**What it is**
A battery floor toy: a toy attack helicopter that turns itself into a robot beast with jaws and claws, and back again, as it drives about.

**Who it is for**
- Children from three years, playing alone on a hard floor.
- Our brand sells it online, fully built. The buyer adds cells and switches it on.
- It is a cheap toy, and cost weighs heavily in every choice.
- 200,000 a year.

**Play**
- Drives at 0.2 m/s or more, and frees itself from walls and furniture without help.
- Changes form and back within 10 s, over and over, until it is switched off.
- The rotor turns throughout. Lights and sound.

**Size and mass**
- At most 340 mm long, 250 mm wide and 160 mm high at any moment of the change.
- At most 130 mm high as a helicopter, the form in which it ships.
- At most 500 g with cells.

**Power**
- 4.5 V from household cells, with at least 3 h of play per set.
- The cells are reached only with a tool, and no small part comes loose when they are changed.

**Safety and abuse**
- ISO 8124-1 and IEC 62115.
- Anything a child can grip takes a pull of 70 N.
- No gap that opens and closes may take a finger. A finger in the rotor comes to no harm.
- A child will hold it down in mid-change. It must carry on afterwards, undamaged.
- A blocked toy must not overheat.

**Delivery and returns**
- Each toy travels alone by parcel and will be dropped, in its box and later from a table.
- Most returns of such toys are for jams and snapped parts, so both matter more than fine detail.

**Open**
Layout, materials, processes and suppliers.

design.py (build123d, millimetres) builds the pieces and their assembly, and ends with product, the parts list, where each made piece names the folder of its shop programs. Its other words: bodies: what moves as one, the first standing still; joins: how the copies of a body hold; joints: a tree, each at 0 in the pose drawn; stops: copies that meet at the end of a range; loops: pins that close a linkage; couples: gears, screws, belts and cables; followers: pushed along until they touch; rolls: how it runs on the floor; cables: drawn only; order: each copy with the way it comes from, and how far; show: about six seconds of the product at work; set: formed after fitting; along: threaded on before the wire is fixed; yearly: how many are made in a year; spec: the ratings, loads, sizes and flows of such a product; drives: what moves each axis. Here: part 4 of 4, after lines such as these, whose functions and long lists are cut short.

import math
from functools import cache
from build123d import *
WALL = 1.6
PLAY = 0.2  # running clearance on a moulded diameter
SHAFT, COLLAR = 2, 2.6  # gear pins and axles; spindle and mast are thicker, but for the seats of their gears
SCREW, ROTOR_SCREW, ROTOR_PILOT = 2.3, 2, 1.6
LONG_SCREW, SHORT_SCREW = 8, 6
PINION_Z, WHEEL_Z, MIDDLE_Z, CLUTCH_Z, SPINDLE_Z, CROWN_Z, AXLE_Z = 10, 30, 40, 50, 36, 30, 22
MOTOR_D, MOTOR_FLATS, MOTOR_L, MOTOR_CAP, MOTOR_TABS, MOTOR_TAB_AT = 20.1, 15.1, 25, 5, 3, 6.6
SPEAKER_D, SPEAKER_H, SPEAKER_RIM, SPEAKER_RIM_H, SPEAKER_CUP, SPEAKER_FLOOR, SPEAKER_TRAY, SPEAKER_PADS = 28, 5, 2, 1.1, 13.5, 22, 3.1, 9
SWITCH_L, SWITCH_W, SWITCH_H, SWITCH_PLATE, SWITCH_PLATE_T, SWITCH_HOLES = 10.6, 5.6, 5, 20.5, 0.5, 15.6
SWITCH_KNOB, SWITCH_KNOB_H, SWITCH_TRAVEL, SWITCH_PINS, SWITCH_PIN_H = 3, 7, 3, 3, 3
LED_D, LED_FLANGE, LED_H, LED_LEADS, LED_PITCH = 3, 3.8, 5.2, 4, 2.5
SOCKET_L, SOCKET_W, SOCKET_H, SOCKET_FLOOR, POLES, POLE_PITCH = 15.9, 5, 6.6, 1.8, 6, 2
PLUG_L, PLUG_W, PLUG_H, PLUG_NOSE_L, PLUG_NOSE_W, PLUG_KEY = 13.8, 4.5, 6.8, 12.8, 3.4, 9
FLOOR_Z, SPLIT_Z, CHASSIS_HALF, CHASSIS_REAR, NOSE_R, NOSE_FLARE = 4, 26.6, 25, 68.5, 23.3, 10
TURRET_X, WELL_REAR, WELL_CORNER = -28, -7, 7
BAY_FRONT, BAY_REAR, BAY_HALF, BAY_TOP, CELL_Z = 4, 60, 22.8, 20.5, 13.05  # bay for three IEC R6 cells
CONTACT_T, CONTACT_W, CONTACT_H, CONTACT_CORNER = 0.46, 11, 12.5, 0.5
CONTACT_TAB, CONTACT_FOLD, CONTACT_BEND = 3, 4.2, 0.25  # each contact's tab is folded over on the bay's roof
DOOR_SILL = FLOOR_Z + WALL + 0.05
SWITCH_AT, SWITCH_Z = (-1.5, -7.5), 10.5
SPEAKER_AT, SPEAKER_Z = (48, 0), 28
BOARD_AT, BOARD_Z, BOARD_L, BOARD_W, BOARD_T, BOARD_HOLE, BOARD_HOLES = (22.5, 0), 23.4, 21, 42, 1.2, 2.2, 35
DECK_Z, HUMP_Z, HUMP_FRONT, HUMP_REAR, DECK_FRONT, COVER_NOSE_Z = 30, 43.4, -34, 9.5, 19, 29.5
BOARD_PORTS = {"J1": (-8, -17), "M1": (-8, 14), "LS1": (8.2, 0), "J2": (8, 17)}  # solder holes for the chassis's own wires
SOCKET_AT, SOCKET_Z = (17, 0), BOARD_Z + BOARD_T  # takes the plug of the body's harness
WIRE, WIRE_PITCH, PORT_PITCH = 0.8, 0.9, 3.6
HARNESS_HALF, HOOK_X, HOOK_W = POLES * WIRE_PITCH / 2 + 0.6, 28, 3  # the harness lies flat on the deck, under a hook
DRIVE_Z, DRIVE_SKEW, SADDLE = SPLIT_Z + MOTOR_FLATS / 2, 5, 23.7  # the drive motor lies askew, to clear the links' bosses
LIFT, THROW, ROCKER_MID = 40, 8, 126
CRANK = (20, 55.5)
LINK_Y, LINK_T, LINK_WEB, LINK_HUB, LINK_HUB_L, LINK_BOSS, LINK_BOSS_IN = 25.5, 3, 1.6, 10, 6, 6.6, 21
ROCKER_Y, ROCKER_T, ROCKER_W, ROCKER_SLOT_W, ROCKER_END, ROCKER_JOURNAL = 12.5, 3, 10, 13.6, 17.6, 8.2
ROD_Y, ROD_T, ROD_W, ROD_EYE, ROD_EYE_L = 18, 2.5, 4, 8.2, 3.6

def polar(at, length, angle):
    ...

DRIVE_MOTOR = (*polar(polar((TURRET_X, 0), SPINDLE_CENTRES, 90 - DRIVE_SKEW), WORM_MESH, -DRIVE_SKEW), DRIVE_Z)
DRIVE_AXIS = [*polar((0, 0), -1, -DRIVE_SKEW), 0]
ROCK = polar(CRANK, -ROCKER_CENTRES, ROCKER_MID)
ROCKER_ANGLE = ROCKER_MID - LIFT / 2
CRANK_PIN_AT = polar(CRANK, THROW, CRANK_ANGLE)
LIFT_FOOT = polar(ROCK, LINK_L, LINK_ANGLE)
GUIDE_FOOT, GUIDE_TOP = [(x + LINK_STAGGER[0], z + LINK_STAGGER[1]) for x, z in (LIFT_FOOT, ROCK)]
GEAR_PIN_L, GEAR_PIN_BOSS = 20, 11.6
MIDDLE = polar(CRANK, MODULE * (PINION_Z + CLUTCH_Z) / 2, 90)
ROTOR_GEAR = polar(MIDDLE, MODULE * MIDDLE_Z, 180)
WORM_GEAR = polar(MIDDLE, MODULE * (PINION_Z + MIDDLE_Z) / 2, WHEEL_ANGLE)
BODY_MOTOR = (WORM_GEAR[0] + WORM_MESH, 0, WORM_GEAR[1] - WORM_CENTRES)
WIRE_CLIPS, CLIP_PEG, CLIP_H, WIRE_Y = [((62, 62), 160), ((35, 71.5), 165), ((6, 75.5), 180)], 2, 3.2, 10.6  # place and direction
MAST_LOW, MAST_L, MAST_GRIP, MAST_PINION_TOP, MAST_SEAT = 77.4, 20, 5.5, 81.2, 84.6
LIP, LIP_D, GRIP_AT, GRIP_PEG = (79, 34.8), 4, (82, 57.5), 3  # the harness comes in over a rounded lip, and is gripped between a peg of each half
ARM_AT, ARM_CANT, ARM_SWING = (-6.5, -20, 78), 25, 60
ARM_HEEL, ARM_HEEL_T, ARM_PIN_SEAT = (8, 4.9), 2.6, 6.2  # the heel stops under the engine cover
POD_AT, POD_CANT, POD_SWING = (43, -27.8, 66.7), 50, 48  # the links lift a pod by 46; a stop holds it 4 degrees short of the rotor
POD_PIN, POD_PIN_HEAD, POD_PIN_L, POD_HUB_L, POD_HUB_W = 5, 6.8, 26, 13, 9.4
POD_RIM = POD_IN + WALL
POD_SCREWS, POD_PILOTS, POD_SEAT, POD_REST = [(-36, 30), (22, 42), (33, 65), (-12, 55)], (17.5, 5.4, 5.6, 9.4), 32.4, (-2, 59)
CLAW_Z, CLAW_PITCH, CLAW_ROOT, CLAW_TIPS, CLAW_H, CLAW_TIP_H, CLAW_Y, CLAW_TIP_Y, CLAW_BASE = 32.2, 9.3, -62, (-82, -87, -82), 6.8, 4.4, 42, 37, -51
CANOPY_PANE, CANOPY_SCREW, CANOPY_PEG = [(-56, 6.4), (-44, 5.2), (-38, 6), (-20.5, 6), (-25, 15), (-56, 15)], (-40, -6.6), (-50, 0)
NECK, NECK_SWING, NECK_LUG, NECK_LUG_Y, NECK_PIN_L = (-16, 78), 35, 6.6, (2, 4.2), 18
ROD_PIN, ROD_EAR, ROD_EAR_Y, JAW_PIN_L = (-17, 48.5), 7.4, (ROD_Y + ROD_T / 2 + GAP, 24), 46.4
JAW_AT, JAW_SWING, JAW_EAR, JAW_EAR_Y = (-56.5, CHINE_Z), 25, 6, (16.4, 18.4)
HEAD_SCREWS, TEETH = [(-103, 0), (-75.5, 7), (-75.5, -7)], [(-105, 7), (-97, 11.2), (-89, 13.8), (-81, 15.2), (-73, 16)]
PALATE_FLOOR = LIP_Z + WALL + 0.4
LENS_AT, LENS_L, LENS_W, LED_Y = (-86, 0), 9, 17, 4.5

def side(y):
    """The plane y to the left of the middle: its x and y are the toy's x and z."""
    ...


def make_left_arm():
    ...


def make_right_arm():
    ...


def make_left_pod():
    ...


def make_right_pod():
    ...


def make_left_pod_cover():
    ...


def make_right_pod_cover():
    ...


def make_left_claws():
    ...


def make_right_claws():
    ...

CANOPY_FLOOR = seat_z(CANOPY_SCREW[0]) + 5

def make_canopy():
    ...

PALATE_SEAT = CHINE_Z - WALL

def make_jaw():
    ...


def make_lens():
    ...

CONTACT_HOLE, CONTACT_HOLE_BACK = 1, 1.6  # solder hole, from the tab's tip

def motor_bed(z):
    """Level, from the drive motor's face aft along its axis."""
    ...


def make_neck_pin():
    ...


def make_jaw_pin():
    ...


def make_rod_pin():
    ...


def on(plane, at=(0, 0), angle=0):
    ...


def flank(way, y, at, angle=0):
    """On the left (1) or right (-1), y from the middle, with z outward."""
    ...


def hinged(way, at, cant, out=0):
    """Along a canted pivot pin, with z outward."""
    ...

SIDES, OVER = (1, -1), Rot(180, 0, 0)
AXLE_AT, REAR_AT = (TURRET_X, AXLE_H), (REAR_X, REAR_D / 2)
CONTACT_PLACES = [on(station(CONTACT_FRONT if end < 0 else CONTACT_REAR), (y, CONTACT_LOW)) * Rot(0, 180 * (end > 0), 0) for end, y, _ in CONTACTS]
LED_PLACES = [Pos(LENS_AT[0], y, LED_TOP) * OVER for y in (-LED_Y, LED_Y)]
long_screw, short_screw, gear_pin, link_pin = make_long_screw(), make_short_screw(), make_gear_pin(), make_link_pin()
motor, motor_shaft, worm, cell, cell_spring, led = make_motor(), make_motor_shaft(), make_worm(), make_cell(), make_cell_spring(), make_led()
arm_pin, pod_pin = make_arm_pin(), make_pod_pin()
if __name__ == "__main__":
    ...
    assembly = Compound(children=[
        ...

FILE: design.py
        *[Pos(*at, PALATE_SEAT) * OVER * long_screw for at in HEAD_SCREWS],  # Head screw
        Location() * make_canopy(),  # Canopy-1
        Pos(*CANOPY_SCREW, CANOPY_FLOOR + WALL) * long_screw,  # Canopy screw-1
        Pos(*LENS_AT, PALATE_FLOOR) * make_lens(),  # Lens-1
        *[place * led for place in LED_PLACES],  # LED
        on(side(-NECK_PIN_L / 2), NECK) * make_neck_pin(),  # Neck pin-1
        flank(1, ROD_EAR_Y[1], ROD_PIN) * make_rod_pin(),  # Rod pin-1
        on(side(-JAW_PIN_L / 2), JAW_AT) * make_jaw_pin(),  # Jaw pin-1
        Location() * make_jaw(),  # Jaw-1
        hinged(1, ARM_AT, ARM_CANT) * make_left_arm(),  # Left arm-1
        hinged(-1, ARM_AT, ARM_CANT) * make_right_arm(),  # Right arm-1
        *[hinged(way, ARM_AT, ARM_CANT, ARM_PIN_SEAT + PLAY) * arm_pin for way in SIDES],  # Arm pin
        Location() * make_left_pod(),  # Left pod-1
        Location() * make_right_pod(),  # Right pod-1
        Location() * make_left_pod_cover(),  # Left pod cover-1
        Location() * make_right_pod_cover(),  # Right pod cover-1
        flank(1, POD_RIM, (CLAW_ROOT, CLAW_Z)) * make_left_claws(),  # Left claws-1
        flank(-1, POD_RIM, (CLAW_ROOT, CLAW_Z)) * make_right_claws(),  # Right claws-1
        *[flank(way, POD_SEAT, at) * OVER * short_screw for way in SIDES for at in POD_SCREWS],  # Pod screw
        *[hinged(way, POD_AT, POD_CANT, POD_HUB_L + PLAY) * pod_pin for way in SIDES],  # Pod pin
    ])


def copies(name, count):
    return [f"{name}-{k + 1}" for k in range(count)]


def ones(*names):
    return [f"{name}-1" for name in names]


BODIES = {
    "chassis": ["Chassis-1"],
    "switch knob": ["Switch knob-1"],
    "drive motor": ["Motor shaft-1", "Worm-1"],
    "spindle": ones("Spindle", "Spindle wheel", "Turret crown"),
    "turret": [*ones("Turret top", "Turret base"), *copies("Turret screw", 2)],
    "drive axle": [*ones("Drive axle", "Axle pinion"), *copies("Drive wheel", 2), *copies("Tyre", 2)],
    "rear axle": ["Rear axle-1", *copies("Support wheel", 2)],
    "lift": ["Rock shaft-1", *copies("Lift link", 2), *copies("Rocker", 2)],
    "left guide": ["Guide link-1"],
    "right guide": ["Guide link-2"],
    "body": [*ones("Left body", "Right body", "Ring liner", "Left engine cover", "Right engine cover", "Left gearbox", "Right gearbox"), "Motor-2", "Link pin-3", "Link pin-6",
             *copies("Body screw", 5), *copies("Gearbox screw", 3), *copies("Gear pin", 3), *copies("Arm pin", 2), *copies("Pod pin", 2)],
    "body motor": ["Motor shaft-2", "Worm-2"],
    "worm gear": ["Worm gear-1"],
    "middle gear": ["Middle gear-1"],
    "rotor gear": ["Rotor gear-1"],
    "crank": [*ones("Crank shaft", "Clutch gear", "Clutch dog", "Clutch spring", "Clutch hub"), *copies("Crank", 2)],  # as one, though the clutch gear slips under overload
    "rotor": [*ones("Mast", "Mast pinion", "Mast sleeve", "Rotor hub", "Rotor spring", "Hub washer", "Rotor screw", "Rotor cap"), *copies("Long blade", 2)],  # as one, though the hub slips when held
    "left rod": ["Neck rod-1"],
    "right rod": ["Neck rod-2"],
    "head": [*ones("Head", "Palate", "Canopy", "Canopy screw", "Lens", "Neck pin", "Rod pin"), *copies("Head screw", 3), *copies("LED", 2)],
    "jaw": ones("Jaw", "Jaw pin"),
    "left arm": ["Left arm-1"],
    "right arm": ["Right arm-1"],
    "left pod": [*ones("Left pod", "Left pod cover", "Left claws"), *copies("Pod screw", 8)[:4]],
    "right pod": [*ones("Right pod", "Right pod cover", "Right claws"), *copies("Pod screw", 8)[4:]],
}
OLIVE, SILVER, GREY, DARK, WHITE = "#8a8420 plastic", "#b9bdc1 plastic", "#85898c plastic", "#26271f plastic", "#ecebe0 plastic"
MADE = [
    ("ABS", OLIVE, ["Left body", "Right body", "Head", "Palate", "Left arm", "Right arm", "Chassis cover", "Guide link"]),
    ("PA6-GF30", OLIVE, ["Lift link"]),
    ("ABS", SILVER, ["Left pod", "Right pod", "Left pod cover", "Right pod cover", "Left claws", "Right claws", "Left engine cover", "Right engine cover", "Canopy", "Jaw", "Left skid", "Right skid", "Disc",
                     "Rotor hub", "Long blade", "Rotor cap"]),
    ("ABS", GREY, ["Foot"]),
    ("ABS", DARK, ["Chassis", "Battery door", "Ring liner", "Turret top", "Turret base", "Left gearbox", "Right gearbox"]),
    ("PC", "clear", ["Lens"]),
    ("PP", DARK, ["Drive wheel", "Support wheel"]),
    ("TPE", "black rubber", ["Tyre"]),
    ("acetal (POM)", WHITE, ["Spindle wheel", "Turret crown", "Worm gear", "Rotor gear", "Clutch gear", "Clutch hub", "Crank"]),
    ("acetal (POM)", DARK, ["Mast sleeve"]),
    ("PA6", WHITE, ["Worm", "Axle pinion", "Middle gear", "Mast pinion", "Clutch dog"]),
    ("PA6", DARK, ["Rocker", "Neck rod"]),
    ("cold-heading steel C10C", "zinc steel", ["Drive axle", "Rear axle", "Spindle", "Mast", "Link pin", "Pod pin", "Arm pin", "Neck pin", "Rod pin", "Jaw pin", "Crank shaft", "Rock shaft"]),
    ("steel DC01", "nickel", ["End contact", "Bridge contact"]),
    ("spring steel", "nickel", ["Cell spring"]),
    ("spring steel", "steel", ["Clutch spring", "Rotor spring"]),
    ("FR4", "green plastic", ["Board"]),
]
MOTOR, SWITCH = "brushed DC motor 130 with knurled shaft, 4.5 V, 7000 rpm free, 5000 rpm at 1 mN m and 0.25 A, stall 3.5 mN m at 0.7 A", "slide switch SPDT with mounting ears, 2 A"
BOUGHT = {
    **{f"{name} screw": {"bought": f"TAPPING {SCREW}x{LONG_SCREW}"} for name in ("Cover", "Door", "Turret", "Skid", "Foot", "Disc", "Body", "Gearbox", "Head", "Canopy")},
    **{f"{name} screw": {"bought": f"TAPPING {SCREW}x{SHORT_SCREW}"} for name in ("Switch", "Pod")},
    "Rotor screw": {"bought": f"TAPPING {ROTOR_SCREW}x{LONG_SCREW}"},
    "Gear pin": {"bought": f"ISO2338 {SHAFT}x{GEAR_PIN_L}"},
    "Hub washer": {"bought": "large steel washer for an M2 screw, 2.2 x 7 x 0.5", "material": "steel", "finish": "zinc steel", "grams": 0.14},
    "Door washer": {"bought": "nylon retaining washer for a 2.3 screw, 4.5 x 0.3", "material": "PA6", "finish": WHITE, "grams": 0.01},
    "Cell": {"bought": "CELL AA", "grams": 23},
    "LED": {"bought": "LED 3", "finish": "red plastic"},
    "Motor": {"bought": MOTOR, "material": "steel", "finish": "zinc steel", "grams": 16.6},
    "Motor shaft": {"bought": MOTOR, "material": "steel", "finish": "steel", "grams": 0.27},
    "Switch": {"bought": SWITCH, "material": "steel", "finish": "nickel", "grams": 1.2},
    "Switch knob": {"bought": SWITCH, "material": "PA6", "finish": "black plastic", "grams": 0.1},
    "Socket": {"bought": "JST PH socket B6B-PH-SM4-TB, 6 poles, 2 A", "material": "PA6", "finish": WHITE, "grams": 0.6},
    "Plug": {"bought": "JST PH plug PHR-6 with crimp contacts, 6 poles, 2 A", "material": "PA6", "finish": WHITE, "grams": 0.4},
    "Speaker": {"bought": "mylar speaker 28 mm with solder pads, 8 ohm, 0.5 W", "material": "steel", "finish": "zinc steel", "grams": 5.5},
}
PRESSED = [
    ("Worm-1", "Motor shaft-1"), ("Worm-2", "Motor shaft-2"), ("Spindle wheel-1", "Spindle-1"), ("Turret crown-1", "Spindle-1"), ("Axle pinion-1", "Drive axle-1"),
    ("Mast pinion-1", "Mast-1"), ("Mast sleeve-1", "Mast-1"), ("Neck pin-1", "Head-1"), ("Rod pin-1", "Head-1"), ("Jaw pin-1", "Jaw-1"), ("Plug-1", "Socket-1"), ("Clutch hub-1", "Crank shaft-1"),
    *[(f"Link pin-{k}", "Chassis cover-1") for k in (1, 2, 4, 5)],
    *[pair for k, hand in ((1, "Left"), (2, "Right")) for pair in (
        (f"Drive wheel-{k}", "Drive axle-1"), (f"Tyre-{k}", f"Drive wheel-{k}"), (f"Support wheel-{k}", "Rear axle-1"), (f"Crank-{k}", "Crank shaft-1"), (f"Rocker-{k}", "Rock shaft-1"),
        (f"Lift link-{k}", "Rock shaft-1"), (f"Link pin-{3 * k}", f"{hand} body-1"), (f"Arm pin-{k}", f"{hand} body-1"), (f"Pod pin-{k}", f"{hand} body-1"))],
]
CEMENTED = [pair for k, hand in ((1, "Left"), (2, "Right")) for pair in ((f"{hand} engine cover-1", f"{hand} body-1"), (f"Long blade-{k}", "Rotor hub-1"))]  # solvent on their pegs
HOT_MELT = [(led, "Lens-1") for led in copies("LED", 2)]  # a drop in each socket
SOLDERED = [("Cell spring-1", "Bridge contact-1"), ("Cell spring-2", "Bridge contact-2"), ("Cell spring-3", "End contact-2")]
FOLDED = ["End contact", "Bridge contact"]  # their tabs are folded over once they are in
LEFT, RIGHT, FORE, AFT, ABOVE, BELOW = [0, -1, 0], [0, 1, 0], [-1, 0, 0], [1, 0, 0], [0, 0, 1], [0, 0, -1]


def spot(at, y=0):
    """A point of a side view, y to the left."""
    return [at[0], -y, at[1]]


def hinge(name, on_body, moves, at, axis=LEFT, **more):
    return {"name": name, "type": "hinge", "on": on_body, "moves": moves, "at": list(at), "axis": axis, **more}


def outward(way, cant):
    return [0, -way * math.cos(math.radians(cant)), -math.sin(math.radians(cant))]


def raising(name, way, at, cant, swing):
    """A canted hinge that lifts what lies ahead of it."""
    return hinge(name, "body", name, (at[0], way * at[1], at[2]), [-way * c for c in outward(way, cant)], range=[0, swing])


def put(names, way=None, travel=20):
    return {"put": [names] if isinstance(names, str) else names, **({"from": way, "travel": travel} if way else {})}


def group(name, *steps):
    return {"group": name, "steps": list(steps)}


CRANK_RATIO = WHEEL_Z * MIDDLE_Z * CLUTCH_Z / PINION_Z ** 2
HANDS = [(1, 1, "Left", LEFT, RIGHT), (2, -1, "Right", RIGHT, LEFT)]  # copy, way, name, outward, inward
ORDER = [
    group("axle", put("Drive axle-1"), put("Axle pinion-1", RIGHT), *[put(f"{name}-{k}", out) for k, _, _, out, _ in HANDS for name in ("Drive wheel", "Tyre")]),
    group("spindle", put("Spindle-1"), put("Turret crown-1", BELOW)),
    *[group(f"contact {k}", put(contact), put(spring, AFT if k == 2 else FORE)) for k, (spring, contact) in enumerate(SOLDERED, 1)],
    *[group(f"motor {k}", put([f"Motor-{k}", f"Motor shaft-{k}"]), put(f"Worm-{k}", way)) for k, way in ((1, DRIVE_AXIS), (2, FORE))],
    group("board", put("Board-1"), put("Socket-1", ABOVE)),
    put("Chassis-1"), put(["Switch-1", "Switch knob-1"], ABOVE, 35), put(copies("Switch screw", 2), ABOVE, 30),
    put("End contact-1", BELOW, 25), *[put(f"@contact {k}", BELOW, 25) for k in (1, 2, 3)],
    put("Turret top-1", BELOW, 40), put("@spindle", BELOW, 40), put("Spindle wheel-1", ABOVE),  # pressed on while the turret is open, with the spindle's foot on an anvil
    put("@board", ABOVE), put("Speaker-1", ABOVE), put("@motor 1", ABOVE), put("Chassis cover-1", ABOVE), put(copies("Cover screw", 4), BELOW, 35),
    put("@axle", BELOW), put("Turret base-1", BELOW), put(copies("Turret screw", 2), BELOW),
    put("Rear axle-1", LEFT, 65), *[put(f"{name}-{k}", out) for k, _, _, out, _ in HANDS for name in ("Support wheel", "Disc", "Disc screw")],
    put("Left skid-1", LEFT), put("Right skid-1", RIGHT), put(copies("Skid screw", 4), ABOVE, 35), put(copies("Foot", 2), ABOVE, 40), put(copies("Foot screw", 2), ABOVE, 35),
    group("crank shaft", put("Crank shaft-1"), put("Crank-1", LEFT)),
    group("clutch", put("Clutch hub-1"), put("Clutch spring-1", LEFT), put("Clutch dog-1", LEFT)),  # keyed in the hand; pressed on the shaft, it holds itself together
    group("mast", put("Mast-1"), put("Mast pinion-1", BELOW), put("Mast sleeve-1", ABOVE)),
    group("rock shaft", put("Rock shaft-1"), put("Rocker-1", LEFT)),
    group("palate", put("Palate-1"), put("Lens-1", ABOVE), put(copies("LED", 2), ABOVE)),
    group("head", put("Head-1"), put("Canopy-1", ABOVE), put("Canopy screw-1", ABOVE), put("Neck pin-1", LEFT, 30), put("@palate", BELOW), put(copies("Head screw", 3), BELOW, 30),
          put("Jaw-1", BELOW), put("Jaw pin-1", LEFT, 50)),
    *[group(f"half {k}", put(f"{hand} body-1"), put(f"{hand} arm-1", out), put(f"Arm pin-{k}", outward(way, ARM_CANT)), put(f"Guide link-{k}", out, 10), put(f"Link pin-{3 * k}", out, 12))
      for k, way, hand, out, _ in HANDS],  # pressed into the loose halves, with an anvil behind each boss
    group("body", put("Left gearbox-1"), put(copies("Gear pin", 3), RIGHT), put("@crank shaft", LEFT, 25),
          *[put(name, RIGHT, 25) for name in ("Clutch gear-1", "@clutch", "@motor 2", "Worm gear-1", "Middle gear-1", "@mast", "Rotor gear-1", "Right gearbox-1")],
          put(copies("Gearbox screw", 3), RIGHT), put("Crank-2", RIGHT), put("@rock shaft", LEFT, 50), put("Rocker-2", RIGHT), put("Neck rod-1", LEFT), put("Neck rod-2", RIGHT),
          put("@head", FORE, 30), put("Rod pin-1", LEFT, 50), put("@half 1", LEFT, 35), put("Ring liner-1", RIGHT), put("@half 2", RIGHT, 35), put(copies("Body screw", 5), RIGHT, 35),
          put("Left engine cover-1", ABOVE), put("Right engine cover-1", ABOVE)),
    put("Plug-1", ABOVE), put("@body", ABOVE, 45),  # the harness is soldered and clipped in as head and body are built, and is plugged in just before they go on
    *[step for k, way, hand, out, back in HANDS for step in (
        put(f"Lift link-{k}", out, 10), put(copies("Link pin", 6)[3 * k - 3:3 * k - 1], out, 12),
        group(f"pod {k}", put(f"{hand} pod cover-1"), put(f"{hand} claws-1", out), put(f"{hand} pod-1", out, 25), put(copies("Pod screw", 8)[4 * k - 4:4 * k], back)),
        {"put": [f"@pod {k}"], "path": [[0, -4 * way, 0], [0, -30 * way, 12]]}, put(f"Pod pin-{k}", outward(way, POD_CANT), 25))],
    group("rotor", put("Rotor hub-1"), put(copies("Long blade", 2), BELOW)),
    *[put(name, ABOVE) for name in ("@rotor", "Rotor spring-1", "Hub washer-1", "Rotor screw-1", "Rotor cap-1")],
    put(copies("Cell", 3), BELOW, 25), put("Door washer-1", BELOW),
    {"put": ["Battery door-1"], "turn": {"at": spot((BAY_REAR + WALL, DOOR_SILL)), "axis": LEFT, "angle": 5}, "path": [[-1.4, 0, -0.1], [0, 0, -10]]}, put("Door screw-1", BELOW),
]


def port(name, pin=0):
    """Where a wire leaves the board: pin 1 or 2 of a pair, or a single hole."""
    x, y = BOARD_PORTS[name]
    return [BOARD_AT[0] + x, BOARD_AT[1] + y + (pin - 1.5) * PORT_PITCH * bool(pin), BOARD_Z + BOARD_T]


def wire(colour, *through):
    return {"d": WIRE, "finish": f"{colour} plastic", "through": [[body, list(at), list(way)] for body, at, way in through]}


def harness(pole):
    """Six wires side by side: from the plug under the hook, aft like a third link, over the lip in the belly, and round a free loop to the grip.
    From hook to lip it stays 49 long as the body rises, and bends at R 12 or more; the loop gives and takes the rest."""
    wide, flat, top = (pole - (POLES - 1) / 2) * POLE_PITCH, (pole - (POLES - 1) / 2) * WIRE_PITCH, SOCKET_Z + SOCKET_FLOOR + PLUG_H
    run = [("chassis", (SOCKET_AT[0], top), wide, 90), ("chassis", (SOCKET_AT[0] + 3.2, top + 3.3), 0.7 * wide, 0), ("chassis", (SOCKET_AT[0] + 6.4, top + 0.2), flat, -90),
           *[("chassis", (HOOK_X + way * HOOK_W / 2, DECK_Z + WIRE / 2), flat, 0) for way in (-1, 1)],
           ("body", polar(LIP, (LIP_D + WIRE_PITCH) / 2, 110), flat, 20), ("body", (GRIP_AT[0] + 10, GRIP_AT[1] - 10), flat, 90), ("body", GRIP_AT, flat, 180)]
    return [(body, spot(at, -y), spot(polar((0, 0), 1, way))) for body, at, y, way in run]


def lamp_wire(k):
    """On from the grip in a bundle of four: through the gearbox's clips, over the crank, and past the neck pin to lie slack in the head."""
    lamp, pin, (rear, middle, front) = k // 2, k % 2, [("body", at, WIRE_Y, way) for at, way in WIRE_CLIPS]
    run = [("body", (70, 59.5), WIRE_Y, 165), rear, ("body", (49, 66), WIRE_Y, 165), middle, ("body", (19, 73.8), WIRE_Y, 173), front, ("body", (-12, 72.5), WIRE_Y, 200),
           ("head", (-29, 62), 6, 235), ("head", (-48, 46), 0, 180), ("head", (-62, 49), 0, 180), ("head", (-75, 45), 0, 200)]
    bundle = [(body, spot(polar(at, (pin - 0.5) * WIRE_PITCH, way + 90), y - (lamp - 0.5) * WIRE_PITCH), spot(polar((0, 0), 1, way))) for body, at, y, way in run]
    lead, out = (LED_PLACES[lamp] * Pos((pin - 0.5) * LED_PITCH, 0, -LED_LEADS)).position, 2 * lamp - 1
    return wire(("blue", "yellow")[pin], *harness(k), *bundle, ("head", (lead.X + 2.5, out * (LED_Y + 1), lead.Z + 5), (-1, 0.5 * out, -1)), ("head", lead, (0, -0.3 * out, -1)))


def body_motor_wire(k):
    tab = (BODY_MOTOR[0] + MOTOR_L + MOTOR_TABS, 0, BODY_MOTOR[2] + (2 * k - 1) * MOTOR_TAB_AT)
    return wire(("red", "white")[k], *harness(POLES - 2 + k), ("body", tab, FORE))


def solder_tab(k):
    return (CONTACT_PLACES[k] * Pos(0, CONTACT_H + WALL + CONTACT_T, CONTACT_HOLE_BACK - CONTACT_FOLD)).position


PIN_Z = SWITCH_Z + SWITCH_H + SWITCH_PIN_H

# One rail, 4.5 V from three AA cells: 0.4 A at work, 0.9 A with the wheels and the body held. Plus runs from the front end contact through the slide switch, which stops everything,
# to J1 and a resettable fuse of 1.1 A; minus runs from the rear end contact to J2. The voice chip U1 switches the drive motor (M1) by Q1, behind a resettable fuse of 0.25 A
# that trips when it stalls, and drives the speaker (LS1) push-pull by Q4 to Q7. The keyed socket J3 feeds the body: the two LEDs, which U1 flashes, on poles 1 to 4,
# and the body motor, switched by Q2, on poles 5 and 6. The toy has no brakes, encoders or sensors. All wires are 0.1 mm2; the harness has 19 fine strands, crimped in the plug.
CABLES = [
    wire("red", ("chassis", solder_tab(0), ABOVE), ("chassis", (0, -11, 26), (-0.3, 1, 0)), ("chassis", (*SWITCH_AT, PIN_Z), BELOW)),
    wire("red", ("chassis", (SWITCH_AT[0], SWITCH_AT[1] + SWITCH_PINS, PIN_Z), ABOVE), ("chassis", (6, -10, 27), (1, -0.8, 0.1)), ("chassis", port("J1"), (1, -0.5, -1.5))),
    wire("black", ("chassis", solder_tab(3), (-0.5, 0.2, 1)), ("chassis", (56, 17, 26), FORE), ("chassis", (38, 17, 26.5), FORE), ("chassis", port("J2"), (-1, 0, -1.2))),
    *[wire(("red", "white")[k], ("chassis", port("M1", k + 1), (-0.5, 0, 1)),
           ("chassis", motor_bed(DRIVE_Z - 1).from_local_coords((MOTOR_L + MOTOR_TABS - 0.5, (2 * k - 1) * MOTOR_TAB_AT)), (-0.3, k - 1, 1))) for k in (0, 1)],
    *[wire("green", ("chassis", port("LS1", k + 1), (1, 0, 0.8)), ("chassis", (SPEAKER_AT[0] - SPEAKER_PADS - 1.8, (k - 0.5) * 3, SPEAKER_Z - SPEAKER_TRAY - 0.4), AFT)) for k in (0, 1)],
    *[body_motor_wire(k) for k in (0, 1)], *[lamp_wire(k) for k in range(4)],
]
product = {
    "name": "Self-transforming toy helicopter",
    "yearly": 200000,
    "pieces": {**{name: {"folder": name.lower().replace(" ", "_"), "material": material, "finish": finish, **({"set": True} if name in FOLDED else {})} for material, finish, names in MADE for name in names}, **BOUGHT},
    "bodies": BODIES,
    "joins": [*[[a, b, "press"] for a, b in PRESSED], *[[a, b, "glue"] for a, b in CEMENTED + HOT_MELT], *[[a, b, "solder"] for a, b in [*SOLDERED, ("Socket-1", "Board-1")]],
              *[[contact, "Chassis-1", "stake"] for name in FOLDED for contact in copies(name, 2)], ["Rotor cap-1", "Rotor hub-1", "snap"]],
    "joints": [
        {"name": "switch", "type": "slide", "on": "chassis", "moves": "switch knob", "at": [*SWITCH_AT, SWITCH_Z], "axis": RIGHT, "range": [0, SWITCH_TRAVEL]},
        hinge("drive motor", "chassis", "drive motor", DRIVE_MOTOR, DRIVE_AXIS),
        hinge("spindle", "chassis", "spindle", (TURRET_X, 0, SPLIT_Z), ABOVE),
        hinge("swivel", "spindle", "turret", (TURRET_X, 0, SPLIT_Z), ABOVE),
        hinge("drive axle", "turret", "drive axle", spot(AXLE_AT)),
        hinge("rear axle", "chassis", "rear axle", spot(REAR_AT)),
        hinge("lift", "chassis", "lift", spot(LIFT_FOOT), range=[0, LIFT]),
        hinge("level", "lift", "body", spot(ROCK), range=[-LIFT, 0]),
        *[hinge(f"{hand} guide", "chassis", f"{hand} guide", spot(GUIDE_FOOT, way * LINK_Y), range=[0, LIFT]) for way, hand in zip(SIDES, ("left", "right"))],
        hinge("crank", "body", "crank", spot(CRANK)),
        hinge("middle gear", "body", "middle gear", spot(MIDDLE)),
        hinge("worm gear", "body", "worm gear", spot(WORM_GEAR)),
        hinge("body motor", "body", "body motor", BODY_MOTOR, FORE),
        hinge("rotor gear", "body", "rotor gear", spot(ROTOR_GEAR)),
        hinge("rotor", "body", "rotor", (0, 0, MAST_SEAT), ABOVE),
        hinge("neck", "body", "head", spot(NECK), RIGHT, range=[-0.2, NECK_SWING]),  # the head dips a little as its rods pass dead centre
        hinge("jaw", "head", "jaw", spot(JAW_AT), range=[0, JAW_SWING]),
        *[joint for way, hand in zip(SIDES, ("left", "right")) for joint in (
            hinge(f"{hand} rod", "crank", f"{hand} rod", spot(CRANK_PIN_AT, way * ROD_Y)),
            raising(f"{hand} arm", way, ARM_AT, ARM_CANT, ARM_SWING), raising(f"{hand} pod", way, POD_AT, POD_CANT, POD_SWING))],
    ],
    "stops": [{"joint": "jaw", "at": JAW_SWING, "between": ["Jaw-1", "Palate-1"]},
              *[{"joint": f"{hand.lower()} {limb}", "at": at, "between": [f"{hand} {piece}-1", f"{hand} {rest}-1"]}
                for hand in ("Left", "Right") for limb, at, piece, rest in (("arm", 0, "arm", "engine cover"), ("pod", 0, "pod cover", "body"), ("pod", POD_SWING, "pod cover", "body"))]],
    "loops": [
        {"between": ["lift", "crank"], "type": "slot", "at": spot(CRANK_PIN_AT, ROCKER_Y), "axis": LEFT, "along": spot(polar((0, 0), 1, ROCKER_ANGLE))},
        *[loop for way, hand in zip(SIDES, ("left", "right")) for loop in (
            {"between": [f"{hand} guide", "body"], "at": spot(GUIDE_TOP, way * LINK_Y), "axis": LEFT}, {"between": [f"{hand} rod", "head"], "at": spot(ROD_PIN, way * ROD_Y), "axis": LEFT})],
    ],
    "couples": [
        {"follows": "spindle", "drive": "drive motor", "ratio": -1 / SPINDLE_Z, "between": ["Spindle wheel-1", "Worm-1"]},
        {"follows": "drive axle", "drive": "swivel", "ratio": -CROWN_Z / AXLE_Z, "between": ["Axle pinion-1", "Turret crown-1"]},
        {"follows": "worm gear", "drive": "body motor", "ratio": 1 / WHEEL_Z, "between": ["Worm gear-1", "Worm-2"]},
        {"follows": "middle gear", "drive": "worm gear", "ratio": -PINION_Z / MIDDLE_Z, "between": ["Middle gear-1", "Worm gear-1"]},
        {"follows": "crank", "drive": "middle gear", "ratio": -PINION_Z / CLUTCH_Z, "between": ["Clutch gear-1", "Middle gear-1"]},
        {"follows": "rotor gear", "drive": "middle gear", "ratio": -1, "between": ["Rotor gear-1", "Middle gear-1"]},
        {"follows": "rotor", "drive": "rotor gear", "ratio": CROWN_Z / PINION_Z, "between": ["Mast pinion-1", "Rotor gear-1"]},
    ],
    "followers": [
        {"joint": "jaw", "between": ["Jaw-1", "Chassis-1"], "toward": 1},
        *[follower for k, _, hand, _, _ in HANDS for follower in (
            {"joint": f"{hand.lower()} arm", "between": [f"{hand} arm-1", f"Neck rod-{k}"], "toward": -1},
            {"joint": f"{hand.lower()} pod", "between": [f"{hand} pod cover-1", f"Lift link-{k}"], "toward": -1})],
    ],
    "rolls": {"along": FORE, "wheels": [["drive axle", "Tyre-1"], ["rear axle", "Support wheel-1"]], "driven_by": "drive axle"},
    "drives": [
        {"joint": "drive motor", "by": ["Motor-1", "Motor shaft-1"], "rated": 0.001, "peak": 0.0035, "speed": 30000},  # at the motor: rolling asks 0.25 mN m, and swivelling 1.2 for a second or two
        {"joint": "body motor", "by": ["Motor-2", "Motor shaft-2"], "rated": 0.001, "peak": 0.0035, "speed": 30000},  # at the motor: lifting asks 0.35 mN m, the clutch slips at 0.8
    ],
    "cables": CABLES,
    "order": ORDER,
    "show": [{"move": {"switch": SWITCH_TRAVEL}, "seconds": 0.3}, {"light": True, "seconds": 0.2},
             {"move": {"body motor": 200 * CRANK_RATIO, "drive motor": -540 * SPINDLE_Z, "swivel": -540}, "seconds": 4, "steady": True},
             {"move": {"body motor": 360 * CRANK_RATIO, "drive motor": -900 * SPINDLE_Z, "swivel": -540}, "seconds": 3.2, "steady": True}],
    "spec": {"size": [292, None, None], "grams": 380, "volts": 4.5},
}
